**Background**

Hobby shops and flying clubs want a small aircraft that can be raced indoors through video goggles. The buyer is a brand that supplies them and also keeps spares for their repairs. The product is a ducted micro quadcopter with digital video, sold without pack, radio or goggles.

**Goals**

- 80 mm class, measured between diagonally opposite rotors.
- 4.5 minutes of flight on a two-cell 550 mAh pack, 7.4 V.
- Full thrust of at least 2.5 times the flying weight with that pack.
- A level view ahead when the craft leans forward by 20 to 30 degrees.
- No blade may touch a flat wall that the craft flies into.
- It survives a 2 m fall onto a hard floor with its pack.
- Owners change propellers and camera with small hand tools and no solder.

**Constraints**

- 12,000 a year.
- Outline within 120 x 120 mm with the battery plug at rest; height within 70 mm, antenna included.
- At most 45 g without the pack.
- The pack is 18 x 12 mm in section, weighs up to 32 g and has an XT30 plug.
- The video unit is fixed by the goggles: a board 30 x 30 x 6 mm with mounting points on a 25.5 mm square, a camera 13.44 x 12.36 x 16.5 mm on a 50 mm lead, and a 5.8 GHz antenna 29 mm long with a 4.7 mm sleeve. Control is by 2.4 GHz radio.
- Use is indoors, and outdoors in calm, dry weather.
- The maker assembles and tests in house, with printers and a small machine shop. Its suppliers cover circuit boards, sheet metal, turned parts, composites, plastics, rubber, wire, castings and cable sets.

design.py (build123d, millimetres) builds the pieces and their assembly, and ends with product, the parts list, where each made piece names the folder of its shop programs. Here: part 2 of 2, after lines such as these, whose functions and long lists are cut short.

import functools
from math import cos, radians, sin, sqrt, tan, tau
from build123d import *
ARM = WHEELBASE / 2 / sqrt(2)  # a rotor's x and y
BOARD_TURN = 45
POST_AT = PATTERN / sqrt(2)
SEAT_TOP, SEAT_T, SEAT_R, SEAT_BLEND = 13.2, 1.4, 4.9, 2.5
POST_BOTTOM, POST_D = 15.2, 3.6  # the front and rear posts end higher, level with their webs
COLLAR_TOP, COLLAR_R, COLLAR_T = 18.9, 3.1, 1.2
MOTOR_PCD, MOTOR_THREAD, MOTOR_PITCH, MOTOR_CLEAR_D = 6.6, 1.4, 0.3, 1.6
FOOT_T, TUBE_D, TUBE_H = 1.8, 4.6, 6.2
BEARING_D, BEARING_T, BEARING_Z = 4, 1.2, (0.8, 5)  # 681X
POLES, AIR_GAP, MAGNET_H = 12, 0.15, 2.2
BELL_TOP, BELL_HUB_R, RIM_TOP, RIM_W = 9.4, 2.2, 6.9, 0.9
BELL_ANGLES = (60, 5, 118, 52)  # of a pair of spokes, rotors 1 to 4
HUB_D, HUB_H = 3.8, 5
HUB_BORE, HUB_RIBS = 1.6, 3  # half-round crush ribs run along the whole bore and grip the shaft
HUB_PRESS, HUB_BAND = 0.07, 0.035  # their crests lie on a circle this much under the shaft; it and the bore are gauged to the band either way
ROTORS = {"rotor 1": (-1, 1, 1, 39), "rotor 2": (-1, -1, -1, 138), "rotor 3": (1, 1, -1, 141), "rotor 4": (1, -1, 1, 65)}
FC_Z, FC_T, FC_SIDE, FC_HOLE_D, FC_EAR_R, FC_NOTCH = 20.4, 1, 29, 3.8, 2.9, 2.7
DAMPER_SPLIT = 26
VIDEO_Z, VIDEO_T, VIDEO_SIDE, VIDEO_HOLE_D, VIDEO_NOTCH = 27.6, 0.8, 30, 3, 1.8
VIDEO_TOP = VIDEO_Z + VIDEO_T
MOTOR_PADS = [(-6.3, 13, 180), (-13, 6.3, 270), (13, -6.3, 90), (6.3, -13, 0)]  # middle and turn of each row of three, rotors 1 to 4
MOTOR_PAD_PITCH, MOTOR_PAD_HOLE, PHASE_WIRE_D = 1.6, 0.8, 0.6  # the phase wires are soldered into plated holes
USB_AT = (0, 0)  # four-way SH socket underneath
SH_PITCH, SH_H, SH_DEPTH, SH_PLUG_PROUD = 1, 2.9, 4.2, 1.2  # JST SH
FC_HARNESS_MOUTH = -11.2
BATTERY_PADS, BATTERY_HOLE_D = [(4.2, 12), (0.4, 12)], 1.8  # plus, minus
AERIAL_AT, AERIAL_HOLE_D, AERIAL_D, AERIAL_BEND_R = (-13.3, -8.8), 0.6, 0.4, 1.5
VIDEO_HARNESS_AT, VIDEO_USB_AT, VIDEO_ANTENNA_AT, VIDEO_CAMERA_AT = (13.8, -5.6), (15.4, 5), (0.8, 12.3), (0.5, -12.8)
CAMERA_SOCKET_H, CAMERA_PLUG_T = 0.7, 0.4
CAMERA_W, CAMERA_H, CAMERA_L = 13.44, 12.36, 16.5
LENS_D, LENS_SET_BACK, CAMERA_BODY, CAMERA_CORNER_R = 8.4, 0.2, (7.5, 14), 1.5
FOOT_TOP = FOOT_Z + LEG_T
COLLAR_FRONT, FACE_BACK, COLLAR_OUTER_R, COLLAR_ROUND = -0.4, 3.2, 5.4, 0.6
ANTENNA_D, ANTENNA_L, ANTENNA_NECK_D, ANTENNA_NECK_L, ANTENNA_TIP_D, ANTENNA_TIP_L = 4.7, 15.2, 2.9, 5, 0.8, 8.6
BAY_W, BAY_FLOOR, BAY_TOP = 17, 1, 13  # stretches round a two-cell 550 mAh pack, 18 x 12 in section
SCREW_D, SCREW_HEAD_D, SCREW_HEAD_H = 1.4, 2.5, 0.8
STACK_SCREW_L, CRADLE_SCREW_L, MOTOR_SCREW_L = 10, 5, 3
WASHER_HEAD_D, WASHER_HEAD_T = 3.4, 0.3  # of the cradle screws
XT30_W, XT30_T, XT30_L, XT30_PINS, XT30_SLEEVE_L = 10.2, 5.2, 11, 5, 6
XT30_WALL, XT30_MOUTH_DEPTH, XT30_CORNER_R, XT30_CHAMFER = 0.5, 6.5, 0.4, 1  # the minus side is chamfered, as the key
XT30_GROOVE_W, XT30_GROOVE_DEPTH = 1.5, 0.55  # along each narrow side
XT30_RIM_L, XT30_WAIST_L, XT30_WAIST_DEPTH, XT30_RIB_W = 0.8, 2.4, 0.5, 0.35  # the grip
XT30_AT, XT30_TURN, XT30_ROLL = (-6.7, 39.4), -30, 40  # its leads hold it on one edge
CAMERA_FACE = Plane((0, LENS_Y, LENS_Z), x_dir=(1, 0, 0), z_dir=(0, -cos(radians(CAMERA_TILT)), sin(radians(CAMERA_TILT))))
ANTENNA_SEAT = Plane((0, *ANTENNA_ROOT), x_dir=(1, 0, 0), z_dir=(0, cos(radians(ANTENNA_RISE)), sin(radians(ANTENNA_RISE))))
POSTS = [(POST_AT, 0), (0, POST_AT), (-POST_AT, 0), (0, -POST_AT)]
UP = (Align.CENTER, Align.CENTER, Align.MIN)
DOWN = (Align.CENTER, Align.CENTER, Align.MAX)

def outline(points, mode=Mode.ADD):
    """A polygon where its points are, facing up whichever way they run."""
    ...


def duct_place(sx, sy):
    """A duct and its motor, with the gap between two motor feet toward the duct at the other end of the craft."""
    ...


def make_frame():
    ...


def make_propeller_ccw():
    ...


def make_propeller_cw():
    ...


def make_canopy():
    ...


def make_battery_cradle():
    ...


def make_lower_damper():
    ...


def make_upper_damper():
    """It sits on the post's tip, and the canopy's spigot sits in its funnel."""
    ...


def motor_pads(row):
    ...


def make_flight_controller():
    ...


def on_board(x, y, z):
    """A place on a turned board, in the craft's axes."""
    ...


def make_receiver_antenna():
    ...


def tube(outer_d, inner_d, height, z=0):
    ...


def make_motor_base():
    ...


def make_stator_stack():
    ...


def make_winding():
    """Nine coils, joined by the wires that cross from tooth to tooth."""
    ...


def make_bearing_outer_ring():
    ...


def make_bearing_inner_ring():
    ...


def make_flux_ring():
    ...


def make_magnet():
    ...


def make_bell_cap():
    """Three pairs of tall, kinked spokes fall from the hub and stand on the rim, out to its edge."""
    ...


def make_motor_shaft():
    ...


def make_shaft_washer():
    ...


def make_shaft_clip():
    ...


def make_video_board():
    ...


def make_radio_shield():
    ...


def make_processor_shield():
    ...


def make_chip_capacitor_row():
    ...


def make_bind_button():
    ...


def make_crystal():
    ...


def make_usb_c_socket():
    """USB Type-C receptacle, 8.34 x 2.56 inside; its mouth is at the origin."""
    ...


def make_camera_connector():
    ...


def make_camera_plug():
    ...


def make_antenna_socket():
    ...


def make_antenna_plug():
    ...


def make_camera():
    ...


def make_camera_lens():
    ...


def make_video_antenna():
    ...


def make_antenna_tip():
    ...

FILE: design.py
def make_harness_socket():
    """Six-way JST SH socket lying on z = 0, its mouth at the origin facing +x; the cavity lies off centre, as the key."""
    with BuildPart() as socket:
        Box(SH_DEPTH, 6 * SH_PITCH + 2, SH_H, align=(Align.MAX, Align.CENTER, Align.MIN))
        with Locations((0, 0, 1.6)):
            Box(6, 6 * SH_PITCH + 0.8, 1.9, mode=Mode.SUBTRACT)
        with Locations((-0.6, 0, SH_H)):
            with GridLocations(1, SH_PITCH, 1, 6):
                Box(1.2, 0.4, 0.3, mode=Mode.SUBTRACT)
    return socket.part


def make_usb_socket():
    """Four-way JST SH socket hanging from z = 0."""
    with BuildPart() as socket:
        Box(SH_H, 4 * SH_PITCH + 2, SH_DEPTH, align=DOWN)
        with Locations((0.15, 0, -SH_DEPTH)):
            Box(1.9, 4 * SH_PITCH + 0.8, 6, mode=Mode.SUBTRACT)
    return socket.part


def make_harness_plug():
    with BuildPart() as plug:
        with Locations((-3, 0, 1.6)):
            Box(3 + SH_PLUG_PROUD, 6 * SH_PITCH + 0.8, 1.92, align=(Align.MIN, Align.CENTER, Align.CENTER))  # friction lock
        chamfer(plug.edges().group_by(Axis.X)[0], 0.2)
        with Locations((SH_PLUG_PROUD, 0, SH_H)):
            Box(SH_PLUG_PROUD, 6 * SH_PITCH + 1, SH_H - 0.1, align=(Align.MAX, Align.CENTER, Align.MAX))
    return plug.part


def battery_plug_section(y, inset):
    with BuildSketch(Plane.XZ.offset(-y)) as section:
        Rectangle(XT30_W - 2 * inset, XT30_T - 2 * inset)
        chamfer(section.vertices().group_by(Axis.X)[0], XT30_CHAMFER - inset / 2)
        fillet(section.vertices(), XT30_CORNER_R - inset / 2)
    return section.sketch


def make_battery_plug():
    """XT30 shroud, its back at the origin and its mouth toward +y: a rim and a ribbed waist for the fingers, then the grooved body."""
    shoulder, floor = XT30_RIM_L + XT30_WAIST_L, XT30_L - XT30_MOUTH_DEPTH
    sections = [battery_plug_section(y, inset) for y, inset in ((0, 0.2), (0.2, 0), (XT30_RIM_L, 0), (XT30_RIM_L + 0.2, XT30_WAIST_DEPTH),
                                                                (shoulder - 0.5, XT30_WAIST_DEPTH), (shoulder, 0), (XT30_L, 0))]
    mouth = battery_plug_section(floor, XT30_WALL)
    with BuildPart() as plug:
        loft(sections, ruled=True)
        extrude(mouth, amount=XT30_MOUTH_DEPTH, dir=(0, 1, 0), mode=Mode.SUBTRACT)
        with Locations((0, XT30_RIM_L + XT30_WAIST_L / 2 - 0.1)):
            with GridLocations(1, 2 * XT30_RIB_W, 1, 2):
                Box(XT30_W - 0.3, XT30_RIB_W, XT30_T - 2 * XT30_CHAMFER - 0.4)
        with BuildSketch(Plane.XZ.offset(-floor)):  # the grooves stand inside the mouth as keys
            with GridLocations(XT30_W - XT30_GROOVE_DEPTH - XT30_WALL, 1, 2, 1):
                Rectangle(XT30_GROOVE_DEPTH + XT30_WALL, XT30_GROOVE_W + 2 * XT30_WALL)
        extrude(amount=-XT30_MOUTH_DEPTH)
        with BuildSketch(Plane.XZ.offset(0.4 - shoulder)):
            with GridLocations(XT30_W, 1, 2, 1):
                RectangleRounded(2 * XT30_GROOVE_DEPTH, XT30_GROOVE_W, 0.2)
        extrude(amount=-XT30_L, mode=Mode.SUBTRACT)
        with BuildSketch(Plane.XZ):
            with GridLocations(XT30_PINS, 1, 2, 1):
                Circle(1)
        extrude(amount=-XT30_L, mode=Mode.SUBTRACT)
    return plug.part


def make_battery_pin():
    with BuildPart() as pin:
        with BuildSketch(Plane.XZ.offset(2.5)):
            Circle(1)
        extrude(amount=-XT30_L - 1.5)
        fillet(pin.edges().group_by(Axis.Y)[-1], 0.6)
    return pin.part


def make_lead_sleeve():
    with BuildPart() as sleeve:
        with BuildSketch():
            outline([(1, -0.5), (1.4, -0.5), (1.4, -3), (1.2, -XT30_SLEEVE_L), (0.9, -XT30_SLEEVE_L), (1, -2.5)])
        revolve(axis=Axis.Y)
    return sleeve.part


def screw(length):
    """Cross-recessed pan head, JCIS 10-70 type 3."""
    with BuildPart() as part:
        Cylinder(SCREW_HEAD_D / 2, SCREW_HEAD_H, align=UP)
        fillet(part.edges().group_by(Axis.Z)[-1], 0.4)
        Cylinder(SCREW_D / 2, length, align=DOWN)
        chamfer(part.edges().group_by(Axis.Z)[0], 0.15)
        with Locations((0, 0, SCREW_HEAD_H)):
            with PolarLocations(0, 2, angular_range=180):
                Box(1.5, 0.35, 0.55, align=DOWN, mode=Mode.SUBTRACT)
    return part.part


def make_stack_screw():
    return screw(STACK_SCREW_L)


def make_cradle_screw():
    pan_head, washer = screw(CRADLE_SCREW_L), tube(WASHER_HEAD_D, SCREW_HEAD_D - 0.5, WASHER_HEAD_T)
    with BuildPart() as part:
        add(pan_head)
        add(washer)
    return part.part


def make_motor_screw():
    return screw(MOTOR_SCREW_L)


# Wiring

def smooth(points, start, end):
    return Edge.make_spline([Vector(p) for p in points], [Vector(start).normalized(), Vector(end).normalized()], scale=False)


def led_through(d, finish, stops):
    return {"d": d, "finish": finish, "through": [["frame", Vector(at), Vector(heading).normalized()] for at, heading in stops]}


def cable(d, finish, path, stops=12):
    return led_through(d, finish, [(path @ (k / stops), path % (k / stops)) for k in range(stops + 1)])


def motor_leads(sx, sy, row):
    """Three phase wires from the coils, twisted under the ring and over the cradle, and fanned out to their holes in the flight controller."""
    pads = [on_board(*pad, FC_Z) for pad in motor_pads(row)]
    way = [(ARM + 0.5, ARM - 4.6, 15.7), (29.6, 20.2, 15.7), (30.6, 16.6, 13.8), (29.6, 13.6, 12.1), (26.4, 11, 11.8), (22.6, 9, 13), (19, 7.9, 15.2), (15.8, 7, 16.4)]
    core = smooth([(sx * x, sy * y, z) for x, y, z in way] + [pads[1]], (0.15 * sx, -sy, 0), (0, 0, 1))
    stops, twisted, turns, strands = 22, 17, 3, []
    for k in range(3):
        strands.append([])
        for i in range(twisted):
            along = core % (i / stops)
            across = along.cross(Vector(0, 0, 1)).normalized()
            twist = tau * (turns * i / twisted + k / 3)
            strands[k].append(core @ (i / stops) + (across * cos(twist) + along.cross(across) * sin(twist)) * 0.37)
    strands.sort(key=lambda points: points[-1].dot(pads[2] - pads[0]))
    elbow = core @ ((stops - 3) / stops)
    return [cable(PHASE_WIRE_D, "black rubber", smooth([*points, elbow + (pad - pads[1]) * 0.6, pad], core % 0, (0, 0, 1)), stops) for points, pad in zip(strands, pads)]


def harness_wire(way, colour):
    """From the video socket tight round the board's edge, outside the propeller's disc, with half a twist between the boards, and out and back into the flight controller."""
    step = (way - 2.5) * SH_PITCH
    x0, y0, z0 = VIDEO_HARNESS_AT[0] + SH_PLUG_PROUD, VIDEO_HARNESS_AT[1] + step, VIDEO_TOP + 1.6
    x1, z1, loop_r, bundle_r = FC_HARNESS_MOUTH - SH_PLUG_PROUD, FC_Z + FC_T + 1.6, 1.8, 0.65
    stops = [((x0, y0, z0), (1, 0, 0)), ((x0 + loop_r, y0, z0 - loop_r), (0, 0, -1)), ((x0, y0, z0 - 2 * loop_r), (-1, 0, 0))]
    for k, (x, y) in enumerate(((7.5, -3.6), (3.5, -2.2), (-0.5, -0.9))):
        twist = radians((180, 120, 240, 60, 300, 0)[way] + 90 * k)
        stops.append(((x, y + bundle_r * cos(twist), 24.7 + bundle_r * sin(twist)), (-1, 0.33 - 0.2 * sin(twist), 0.2 * cos(twist))))
    stops += [((-8.2, -step, 25.2), (-1, 0, 0)), ((x1, -step, z1 + 2 * loop_r), (-1, 0, 0)), ((x1 - loop_r, -step, z1 + loop_r), (0, 0, -1)), ((x1, -step, z1), (1, 0, 0))]
    return led_through(0.6, f"{colour} plastic", [(on_board(*at), on_board(*heading)) for at, heading in stops])


def camera_lead():
    """All 50 mm: from the back of the camera, in a slack turn under the hood, out below the side leg, and in a loop onto its plug."""
    start, level = CAMERA_FACE.from_local_coords((2.5, -3.2, -CAMERA_L - LENS_SET_BACK)), VIDEO_TOP + CAMERA_SOCKET_H + CAMERA_PLUG_T + 0.6
    end = on_board(VIDEO_CAMERA_AT[0] - 2, VIDEO_CAMERA_AT[1] - 0.4, level)
    slack = [(start, -CAMERA_FACE.z_dir), ((-2, 9, 33), (-1, 0, -0.33)), ((-6.6, 4.4, 31.3), (0, -1, -0.14)), ((-2.1, -0.2, 30.7), (1, 0, -0.06))]
    return led_through(1.3, "black rubber", [*slack, ((7.4, -0.6, level + 0.3), (0.95, -0.3, -0.06)), ((12.2, -2.9, level), (0.8, -0.6, 0)),
                                             ((14.2, -6.6, level), (0, -1, 0)), ((10.1, -10.7, level), (-1, 0, 0)), (end, (-1, 0.35, 0))])


def antenna_lead():
    """Down behind the camera, in a slack turn under the rear leg, to its plug."""
    end = on_board(VIDEO_ANTENNA_AT[0], VIDEO_ANTENNA_AT[1] - 3, VIDEO_TOP + 1.5)
    slack = [((-0.6, 8.7, 38.2), (0, 0.5, -0.85)), ((0.6, 11.2, 34.6), (0.65, 0.35, -0.7)), ((3.7, 9.4, 32.2), (0.3, -0.9, -0.3)), ((1.6, 4.8, 31), (-0.85, -0.5, -0.15))]
    return led_through(0.8, "black rubber", [(ANTENNA_SEAT.origin, -ANTENNA_SEAT.z_dir), ((0, 7.5, 42.7), (0, 0, -1)), *slack, ((-3.4, 5, 30.5), (-0.9, 0.4, -0.1)), (end, on_board(0, 1, 0))])


def battery_lead(pole, colour, way):
    place = XT30_PLACE * Pos((0.5 - pole) * XT30_PINS, 0)
    sleeve, pin = ((place * Pos(0, y)).position for y in (-XT30_SLEEVE_L, -2.5))
    x, y = BATTERY_PADS[pole]
    path = smooth([on_board(x, y, FC_Z), on_board(x - 0.3, y + 3.9, 16.5 - 0.4 * pole), *way, sleeve], on_board(0, 0.5, -0.9), pin - sleeve)
    lead = cable(1.7, f"{colour} plastic", path)
    lead["through"].append(["frame", pin, (pin - sleeve).normalized()])
    return lead


XT30_HEIGHT = (XT30_W / 2 - XT30_CORNER_R) * sin(radians(XT30_ROLL)) + (XT30_T / 2 - XT30_CORNER_R) * cos(radians(XT30_ROLL)) + XT30_CORNER_R
XT30_PLACE = Location((*XT30_AT, XT30_HEIGHT), (0, 0, XT30_TURN)) * Rot(0, XT30_ROLL, 0)

if __name__ == "__main__":
    ducts = [duct_place(sx, sy) * Pos(0, 0, SEAT_TOP) for sx, sy, _, _ in ROTORS.values()]
    bells = [Location((sx * ARM, sy * ARM, SEAT_TOP), (0, 0, angle)) for (sx, sy, _, _), angle in zip(ROTORS.values(), BELL_ANGLES)]
    hubs = [Location((sx * ARM, sy * ARM, SEAT_TOP + BELL_TOP), (0, 0, angle)) for sx, sy, _, angle in ROTORS.values()]
    hands = [hand for _, _, hand, _ in ROTORS.values()]
    fc = Location((0, 0, FC_Z), (0, 0, BOARD_TURN))
    video = Location((0, 0, VIDEO_TOP), (0, 0, BOARD_TURN))
    fc_harness = fc * Location((FC_HARNESS_MOUTH, 0, FC_T), (0, 0, 180))
    video_harness = video * Pos(*VIDEO_HARNESS_AT)
    poles = [XT30_PLACE * Pos(side * XT30_PINS / 2, 0) for side in (1, -1)]
    flip = Rot(180, 0, 0)

    base, stack, winding, outer_ring, inner_ring = make_motor_base(), make_stator_stack(), make_winding(), make_bearing_outer_ring(), make_bearing_inner_ring()
    cap, flux_ring, magnet, shaft, washer, clip = make_bell_cap(), make_flux_ring(), make_magnet(), make_motor_shaft(), make_shaft_washer(), make_shaft_clip()
    ccw, cw, lower_damper, upper_damper = make_propeller_ccw(), make_propeller_cw(), make_lower_damper(), make_upper_damper()
    harness_socket, harness_plug = make_harness_socket(), make_harness_plug()
    stack_screw, cradle_screw, motor_screw = make_stack_screw(), make_cradle_screw(), make_motor_screw()
    capacitors, crystal, battery_pin, sleeve = make_chip_capacitor_row(), make_crystal(), make_battery_pin(), make_lead_sleeve()

    assembly = Compound(children=[
        Location() * make_frame(),  # Frame-1
        *[at * base for at in ducts],  # Motor base
        *[at * stack for at in ducts],  # Stator stack
        *[at * winding for at in ducts],  # Winding
        *[at * Pos(0, 0, z) * outer_ring for at in ducts for z in BEARING_Z],  # Bearing outer ring
        *[at * Pos(0, 0, z) * inner_ring for at in bells for z in BEARING_Z],  # Bearing inner ring
        *[at * cap for at in bells],  # Bell cap
        *[at * flux_ring for at in bells],  # Flux ring
        *[at * pole * magnet for at in bells for pole in PolarLocations(0, POLES)],  # Magnet
        *[at * shaft for at in bells],  # Motor shaft
        *[at * washer for at in bells],  # Shaft washer
        *[at * clip for at in bells],  # Shaft clip
        *[at * hole * Pos(0, 0, -SEAT_T) * flip * motor_screw for at in ducts for hole in PolarLocations(MOTOR_PCD / 2, 3)],  # Motor screw
        *[at * ccw for at, hand in zip(hubs, hands) if hand > 0],  # Propeller CCW
        *[at * cw for at, hand in zip(hubs, hands) if hand < 0],  # Propeller CW
        fc * make_flight_controller(),  # Flight controller-1
        fc * Pos(*USB_AT) * make_usb_socket(),  # USB socket-1
        fc_harness * harness_socket,  # Harness socket-1
        *[at * harness_plug for at in (fc_harness, video_harness)],  # Harness plug
        Location(on_board(*AERIAL_AT, FC_Z)) * make_receiver_antenna(),  # Receiver antenna-1
        *[Pos(x, y, COLLAR_TOP) * lower_damper for x, y in POSTS],  # Lower damper
        *[Pos(x, y, DAMPER_SPLIT) * upper_damper for x, y in POSTS],  # Upper damper
        video * Pos(0, 0, -VIDEO_T) * make_video_board(),  # Video board-1
        video * make_radio_shield(),  # Radio shield-1
        video * Pos(0, 0, -VIDEO_T) * flip * make_processor_shield(),  # Processor shield-1
        *[video * Pos(3.3, -1.5 - 1.1 * k) * capacitors for k in range(9)],  # Chip capacitor row
        video * Pos(-13.3, 7.8) * make_bind_button(),  # Bind button-1
        *[video * Pos(x, y) * crystal for x, y in ((-13.2, 4.4), (-13.2, 2), (-7.8, -13), (8.3, 13))],  # Crystal
        video * Pos(*VIDEO_USB_AT, -VIDEO_T) * make_usb_c_socket(),  # USB-C socket-1
        video_harness * harness_socket,  # Video socket-1
        video * Pos(*VIDEO_CAMERA_AT) * make_camera_connector(),  # Camera connector-1
        video * Pos(*VIDEO_CAMERA_AT) * make_camera_plug(),  # Camera plug-1
        video * Pos(*VIDEO_ANTENNA_AT) * make_antenna_socket(),  # Antenna socket-1
        video * Pos(*VIDEO_ANTENNA_AT) * make_antenna_plug(),  # Antenna plug-1
        Location() * make_canopy(),  # Canopy-1
        Location(CAMERA_FACE) * make_camera(),  # Camera-1
        Location(CAMERA_FACE.offset(-LENS_SET_BACK - 0.9)) * make_camera_lens(),  # Camera lens-1
        Location(ANTENNA_SEAT) * make_video_antenna(),  # Video antenna-1
        Location(ANTENNA_SEAT.offset(ANTENNA_L + ANTENNA_NECK_L)) * make_antenna_tip(),  # Antenna tip-1
        *[Pos(x, y, FOOT_TOP) * stack_screw for x, y in POSTS],  # Stack screw
        Location() * make_battery_cradle(),  # Battery cradle-1
        *[Pos(x, y, z) * flip * cradle_screw for (x, y), z in zip(POSTS, 2 * (BAY_TOP, POST_BOTTOM))],  # Cradle screw
        XT30_PLACE * make_battery_plug(),  # Battery plug-1
        *[at * battery_pin for at in poles],  # Battery pin
        poles[0] * sleeve,  # Plus sleeve-1
        poles[1] * sleeve,  # Minus sleeve-1
    ])

    def copies(name, each, unit):
        return [f"{name}-{unit * each + k + 1}" for k in range(each)]

    def stator_of(n):
        return [*copies("Motor base", 1, n), *copies("Stator stack", 1, n), *copies("Winding", 1, n), *copies("Bearing outer ring", 2, n)]

    def bell_of(n):
        return [*(f"{name}-{n + 1}" for name in ("Bell cap", "Flux ring", "Motor shaft", "Shaft washer", "Shaft clip")), *copies("Magnet", POLES, n), *copies("Bearing inner ring", 2, n)]

    def bought(name, material, finish, grams, **more):
        return {"bought": name, "material": material, "finish": finish, "grams": grams, **more}

    def thread(length, pitch):
        return [{"male": True, "d": SCREW_D, "pitch": pitch, "from": [0, 0, 0], "to": [0, 0, -length]}]

    def each(name, count, **way):
        return {"put": copies(name, count, 0), **way}

    MOTOR = "brushless outrunner motor 1102, 10000 KV, 9N12P, shaft 1.5, 7.4 V"
    RATED_TORQUE, PEAK_TORQUE = 0.0029, 0.0047  # 0.95 mN m per A, at an estimated 3 A and 5 A
    VIDEO = "digital HD video transmitter module 30 x 30 x 6, 5.8 GHz, 3.7 to 13.2 V"
    CAMERA = "HD camera module 1/2 inch, 13.44 x 12.36 x 16.5, with 50 mm coaxial lead"
    ANTENNA = "sleeved dipole antenna 5.8 GHz with coaxial lead"
    XT30 = "XT30 male battery plug, 15 A, 30 A peak, with sleeved 20 AWG leads"
    propellers = ["Propeller CCW-1", "Propeller CW-1", "Propeller CW-2", "Propeller CCW-2"]
    video_unit = ["Video board-1", "Radio shield-1", "Processor shield-1", *copies("Chip capacitor row", 9, 0), "Bind button-1", *copies("Crystal", 4, 0),
                  "USB-C socket-1", "Video socket-1", "Camera connector-1", "Antenna socket-1"]
    feet = [hole.position for hole in PolarLocations(MOTOR_PCD / 2, 3)]
    above, below = [0, 0, 1], [0, 0, -1]

    product = {
        "name": "80 mm digital HD whoop quadcopter",
        "yearly": 12000,
        "pieces": {
            "Frame": {"folder": "frame", "material": "PP", "finish": "#6b6562 translucent plastic"},
            "Propeller CCW": {"folder": "propeller_ccw", "material": "PC", "finish": "#b9bcc2 clear plastic"},
            "Propeller CW": {"folder": "propeller_cw", "material": "PC", "finish": "#b9bcc2 clear plastic"},
            "Canopy": {"folder": "canopy", "material": "TPU", "finish": "#2b3238 plastic"},
            "Battery cradle": {"folder": "battery_cradle", "material": "TPU", "finish": "#24282c plastic"},
            "Lower damper": {"folder": "lower_damper", "material": "silicone", "finish": "black rubber"},
            "Upper damper": {"folder": "upper_damper", "material": "silicone", "finish": "black rubber"},
            "Flight controller": {"folder": "flight_controller", "material": "FR4", "finish": "black plastic"},
            "Receiver antenna": {"folder": "receiver_antenna", "material": "copper", "finish": "copper", "flexible": True},  # soft enamelled wire, bent aside while the canopy goes on
            "Motor base": bought(MOTOR, "aluminium 7075", "black anodised", 0.22, threads=[
                {"male": False, "d": MOTOR_THREAD, "pitch": MOTOR_PITCH, "from": [p.X, p.Y, 0], "to": [p.X, p.Y, FOOT_T]} for p in feet]),
            "Stator stack": bought(MOTOR, "silicon steel", "#3c4a52 paint", 0.65),
            "Winding": bought(MOTOR, "copper", "copper", 0.7),
            "Bearing outer ring": bought(MOTOR, "bearing steel", "steel", 0.05),
            "Bearing inner ring": bought(MOTOR, "bearing steel", "steel", 0.015),
            "Bell cap": bought(MOTOR, "aluminium 7075", "#69737a paint", 0.2),
            "Flux ring": bought(MOTOR, "steel", "#20262b paint", 0.5),
            "Magnet": bought(MOTOR, "neodymium", "nickel", 0.019),
            "Motor shaft": bought(MOTOR, "hardened steel", "steel", 0.2),
            "Shaft washer": bought(MOTOR, "brass", "brass", 0.005),
            "Shaft clip": bought(MOTOR, "spring steel", "blackened steel", 0.01),
            "Video board": bought(VIDEO, "FR4", "#1d2327 paint", 2.6),
            "Radio shield": bought(VIDEO, "nickel silver", "nickel", 0.4),
            "Processor shield": bought(VIDEO, "nickel silver", "nickel", 1.2),
            "Chip capacitor row": bought(VIDEO, "ceramic", "#8f8c80 paint", 0.01),
            "Bind button": bought(VIDEO, "steel", "nickel", 0.02),
            "Crystal": bought(VIDEO, "ceramic", "nickel", 0.01),
            "USB-C socket": bought(VIDEO, "stainless steel", "stainless steel", 0.5),
            "Video socket": bought(VIDEO, "nylon", "#30363b plastic", 0.1),
            "Camera connector": bought(VIDEO, "stainless steel", "stainless steel", 0.05),
            "Antenna socket": bought(VIDEO, "brass", "gold", 0.02),
            "Camera": bought(CAMERA, "plastic and glass", "#1b2024 plastic", 3.1),
            "Camera lens": bought(CAMERA, "glass", "#10202c glass", 0.05),
            "Video antenna": bought(ANTENNA, "brass in shrink sleeve", "#4b545c plastic", 0.6),
            "Antenna tip": bought(ANTENNA, "PTFE on copper", "white plastic", 0.02),
            "Camera plug": bought("micro-coaxial plug, 0.4 mm pitch, on the camera's lead", "stainless steel", "stainless steel", 0.03),
            "Antenna plug": bought("U.FL coaxial plug", "brass", "gold", 0.04),
            "USB socket": bought("JST SH 1.0 mm socket, 4 ways, upright", "nylon", "#e8e2d0 plastic", 0.07),
            "Harness socket": bought("JST SH 1.0 mm socket, 6 ways, side entry", "nylon", "#30363b plastic", 0.1),
            "Harness plug": bought("JST SH 1.0 mm plug, 6 ways", "nylon", "#30363b plastic", 0.05),
            "Battery plug": bought(XT30, "nylon", "#f5b81e plastic", 0.4),
            "Battery pin": bought(XT30, "brass", "gold", 0.25),
            "Plus sleeve": bought(XT30, "polyolefin", "red plastic", 0.02),
            "Minus sleeve": bought(XT30, "polyolefin", "black plastic", 0.02),
            # The stack screws are driven to depth, half a turn past touching the canopy, so that the boards float; their own formed threads lock them
            "Stack screw": bought("thread-forming pan head screw 1.4 x 10, cross recess", "steel", "nickel", 0.14, threads=thread(STACK_SCREW_L, -0.45)),
            "Cradle screw": bought("thread-forming washer head screw 1.4 x 5, cross recess", "steel", "nickel", 0.09, threads=thread(CRADLE_SCREW_L, -0.45)),
            "Motor screw": bought("pan head screw M1.4 x 3, cross recess, with locking patch", "steel", "blackened steel", 0.05, threads=thread(MOTOR_SCREW_L, MOTOR_PITCH)),
        },
        "bodies": {"frame": ["Frame-1"], **{name: [*bell_of(n), propellers[n]] for n, name in enumerate(ROTORS)}},
        "joins": [
            *([propellers[n], f"Motor shaft-{n + 1}", "press"] for n in range(4)),
            *([part, "Flight controller-1", "solder"] for part in ("USB socket-1", "Harness socket-1", "Receiver antenna-1")),
            ["Harness plug-1", "Harness socket-1", "press"], ["Harness plug-2", "Video socket-1", "press"], ["Antenna plug-1", "Antenna socket-1", "press"],
            ["Camera plug-1", "Camera connector-1", "press"], ["Camera-1", "Canopy-1", "press"], ["Video antenna-1", "Canopy-1", "press"],
        ],
        "joints": [{"name": name, "type": "hinge", "on": "frame", "moves": name, "at": [sx * ARM, sy * ARM, SEAT_TOP], "axis": [0, 0, hand]}
                   for name, (sx, sy, hand, _) in ROTORS.items()],
        # an estimated 48,000 rpm under load, of 74,000 idle
        "drives": [{"joint": name, "by": [f"Stator stack-{n + 1}", f"Flux ring-{n + 1}"], "rated": RATED_TORQUE, "peak": PEAK_TORQUE, "speed": 48000 * 6, "brake": False}
                   for n, name in enumerate(ROTORS)],
        "tools": [{"on": "Battery cradle-1", "at": [0, 0, BAY_TOP / 2], "payload_kg": 0.032}],  # the two-cell 550 mAh pack, sold apart
        "balances": True,

        # VBAT: two-cell pack by the XT30 plug and 20 AWG leads, 7.4 V (8.7 full), 6 A cruising, 21 A peak, through a 0.5 milliohm shunt.
        #   rotors 1 to 4: one sensorless drive each on the flight controller, with 12 A switches and push-pull gate drivers; three twisted wires, soldered into the board,
        #     since a plug small enough bears only 1 A. They are 28 AWG in FEP (200 C): the 5 A peak, 4.1 A rms, makes 3.6 W a metre, 25 K in the wash
        #   video board: 0.8 A by the six-way harness (power, ground, transmit, receive, signal ground, control bus)
        # 5 V, 1 A: step-down converter on VBAT, for the drive controllers; it and USB feed the two 3.3 V regulators, each through a diode
        # 3.3 V, 0.5 A: processor, gyro, barometer and log memory; a second 3.3 V rail: the radio receiver
        # Camera: power and data from the video board by its coaxial lead
        # Stop: disarming by radio, or the plug. There is no fuse; the processor watches the pack's voltage and current
        "cables": [
            *(lead for (sx, sy, _, _), row in zip(ROTORS.values(), MOTOR_PADS) for lead in motor_leads(sx, sy, row)),
            *(harness_wire(way, colour) for way, colour in enumerate(("red", "black", "white", "grey", "brown", "yellow"))),
            battery_lead(0, "red", [(-12.7, 18.4, 13.4), (-12.2, 26.4, 5.8)]),
            battery_lead(1, "black", [(-14.5, 16.5, 12.8), (-14.3, 27, 7.6)]),
            camera_lead(),
            antenna_lead(),
        ],
        "order": [
            {"put": ["Frame-1"]},
            *({"put": stator_of(n) + bell_of(n), "from": above, "travel": 20} for n in range(4)),
            each("Motor screw", 12, **{"from": below, "travel": 8}),
            {"group": "controller", "steps": [
                {"put": ["Flight controller-1"]},
                {"put": ["USB socket-1"], "from": below, "travel": 6},
                {"put": ["Harness socket-1", "Receiver antenna-1"], "from": above, "travel": 6},
                {"put": ["Harness plug-1"], "from": on_board(-1, 0, 0), "travel": 10},
                *({"put": [f"Lower damper-{n + 1}"], "from": [x / POST_AT, y / POST_AT, 0], "travel": 8} for n, (x, y) in enumerate(POSTS))]},
            {"put": ["@controller"], "from": above, "travel": 20},
            # The phase wires are pushed up into their holes and soldered from above; the cradle goes on under them, and comes off without them
            {"put": ["Battery cradle-1"], "from": below, "travel": 15},
            each("Cradle screw", 4, **{"from": below, "travel": 8}),
            {"put": ["Battery plug-1", "Battery pin-1", "Battery pin-2", "Plus sleeve-1", "Minus sleeve-1"], "from": [0, 1, 0], "travel": 25},
            {"group": "video", "steps": [
                {"put": video_unit},
                *({"put": [f"Upper damper-{n + 1}"], "from": [x / POST_AT, y / POST_AT, 0], "travel": 8} for n, (x, y) in enumerate(POSTS))]},
            {"put": ["@video"], "path": [[0, 0, 1.5], on_board(6, 0, 3), [0, 0, 30]]},
            {"put": ["Harness plug-2"], "from": on_board(1, 0, 0), "travel": 8},
            {"group": "head", "steps": [
                {"put": ["Canopy-1"]},
                {"put": ["Camera-1", "Camera lens-1"], "path": [CAMERA_FACE.z_dir * -FACE_BACK, CAMERA_FACE.y_dir * -25]}]},
            # The head is held beside the stack; the antenna's plug has been passed through its socket, and its sleeve hangs aside until the rear screw is in
            {"put": ["Camera plug-1", "Antenna plug-1"], "from": above, "travel": 5},
            {"put": ["@head"], "from": above, "travel": 25},
            each("Stack screw", 4, **{"from": above, "travel": 15}),
            {"put": ["Video antenna-1", "Antenna tip-1"], "from": ANTENNA_SEAT.z_dir, "travel": 8},
            {"put": propellers, "from": above, "travel": 10},
        ],
        "show": [
            *({"move": {name: 360}, "seconds": 0.5} for name in ROTORS),
            {"move": {name: 1440 for name in ROTORS}, "seconds": 1.5},
            {"move": {name: 5040 for name in ROTORS}, "seconds": 2.5, "steady": True},
        ],
        "tolerances": {name: {"features": [{"at": [0, 0, HUB_H / 2], "d": HUB_BORE, "size": [-HUB_BAND, HUB_BAND]}]} for name in ("Propeller CCW", "Propeller CW")},
        "carries": [{"on": ["Battery cradle-1"], "newtons": 1}],  # the pack at full throttle
        "spec": {
            "grams": 38.5,  # without the pack; an estimate, by addition of the parts
            "size": [107, 107, None], "volts": 7.4, "run_hours": 0.075,
            "loads": [*({"on": propeller, "newtons": 0.5, "way": above} for propeller in propellers), *({"joint": name, "newton_metres": PEAK_TORQUE} for name in ROTORS)],
        },
    }
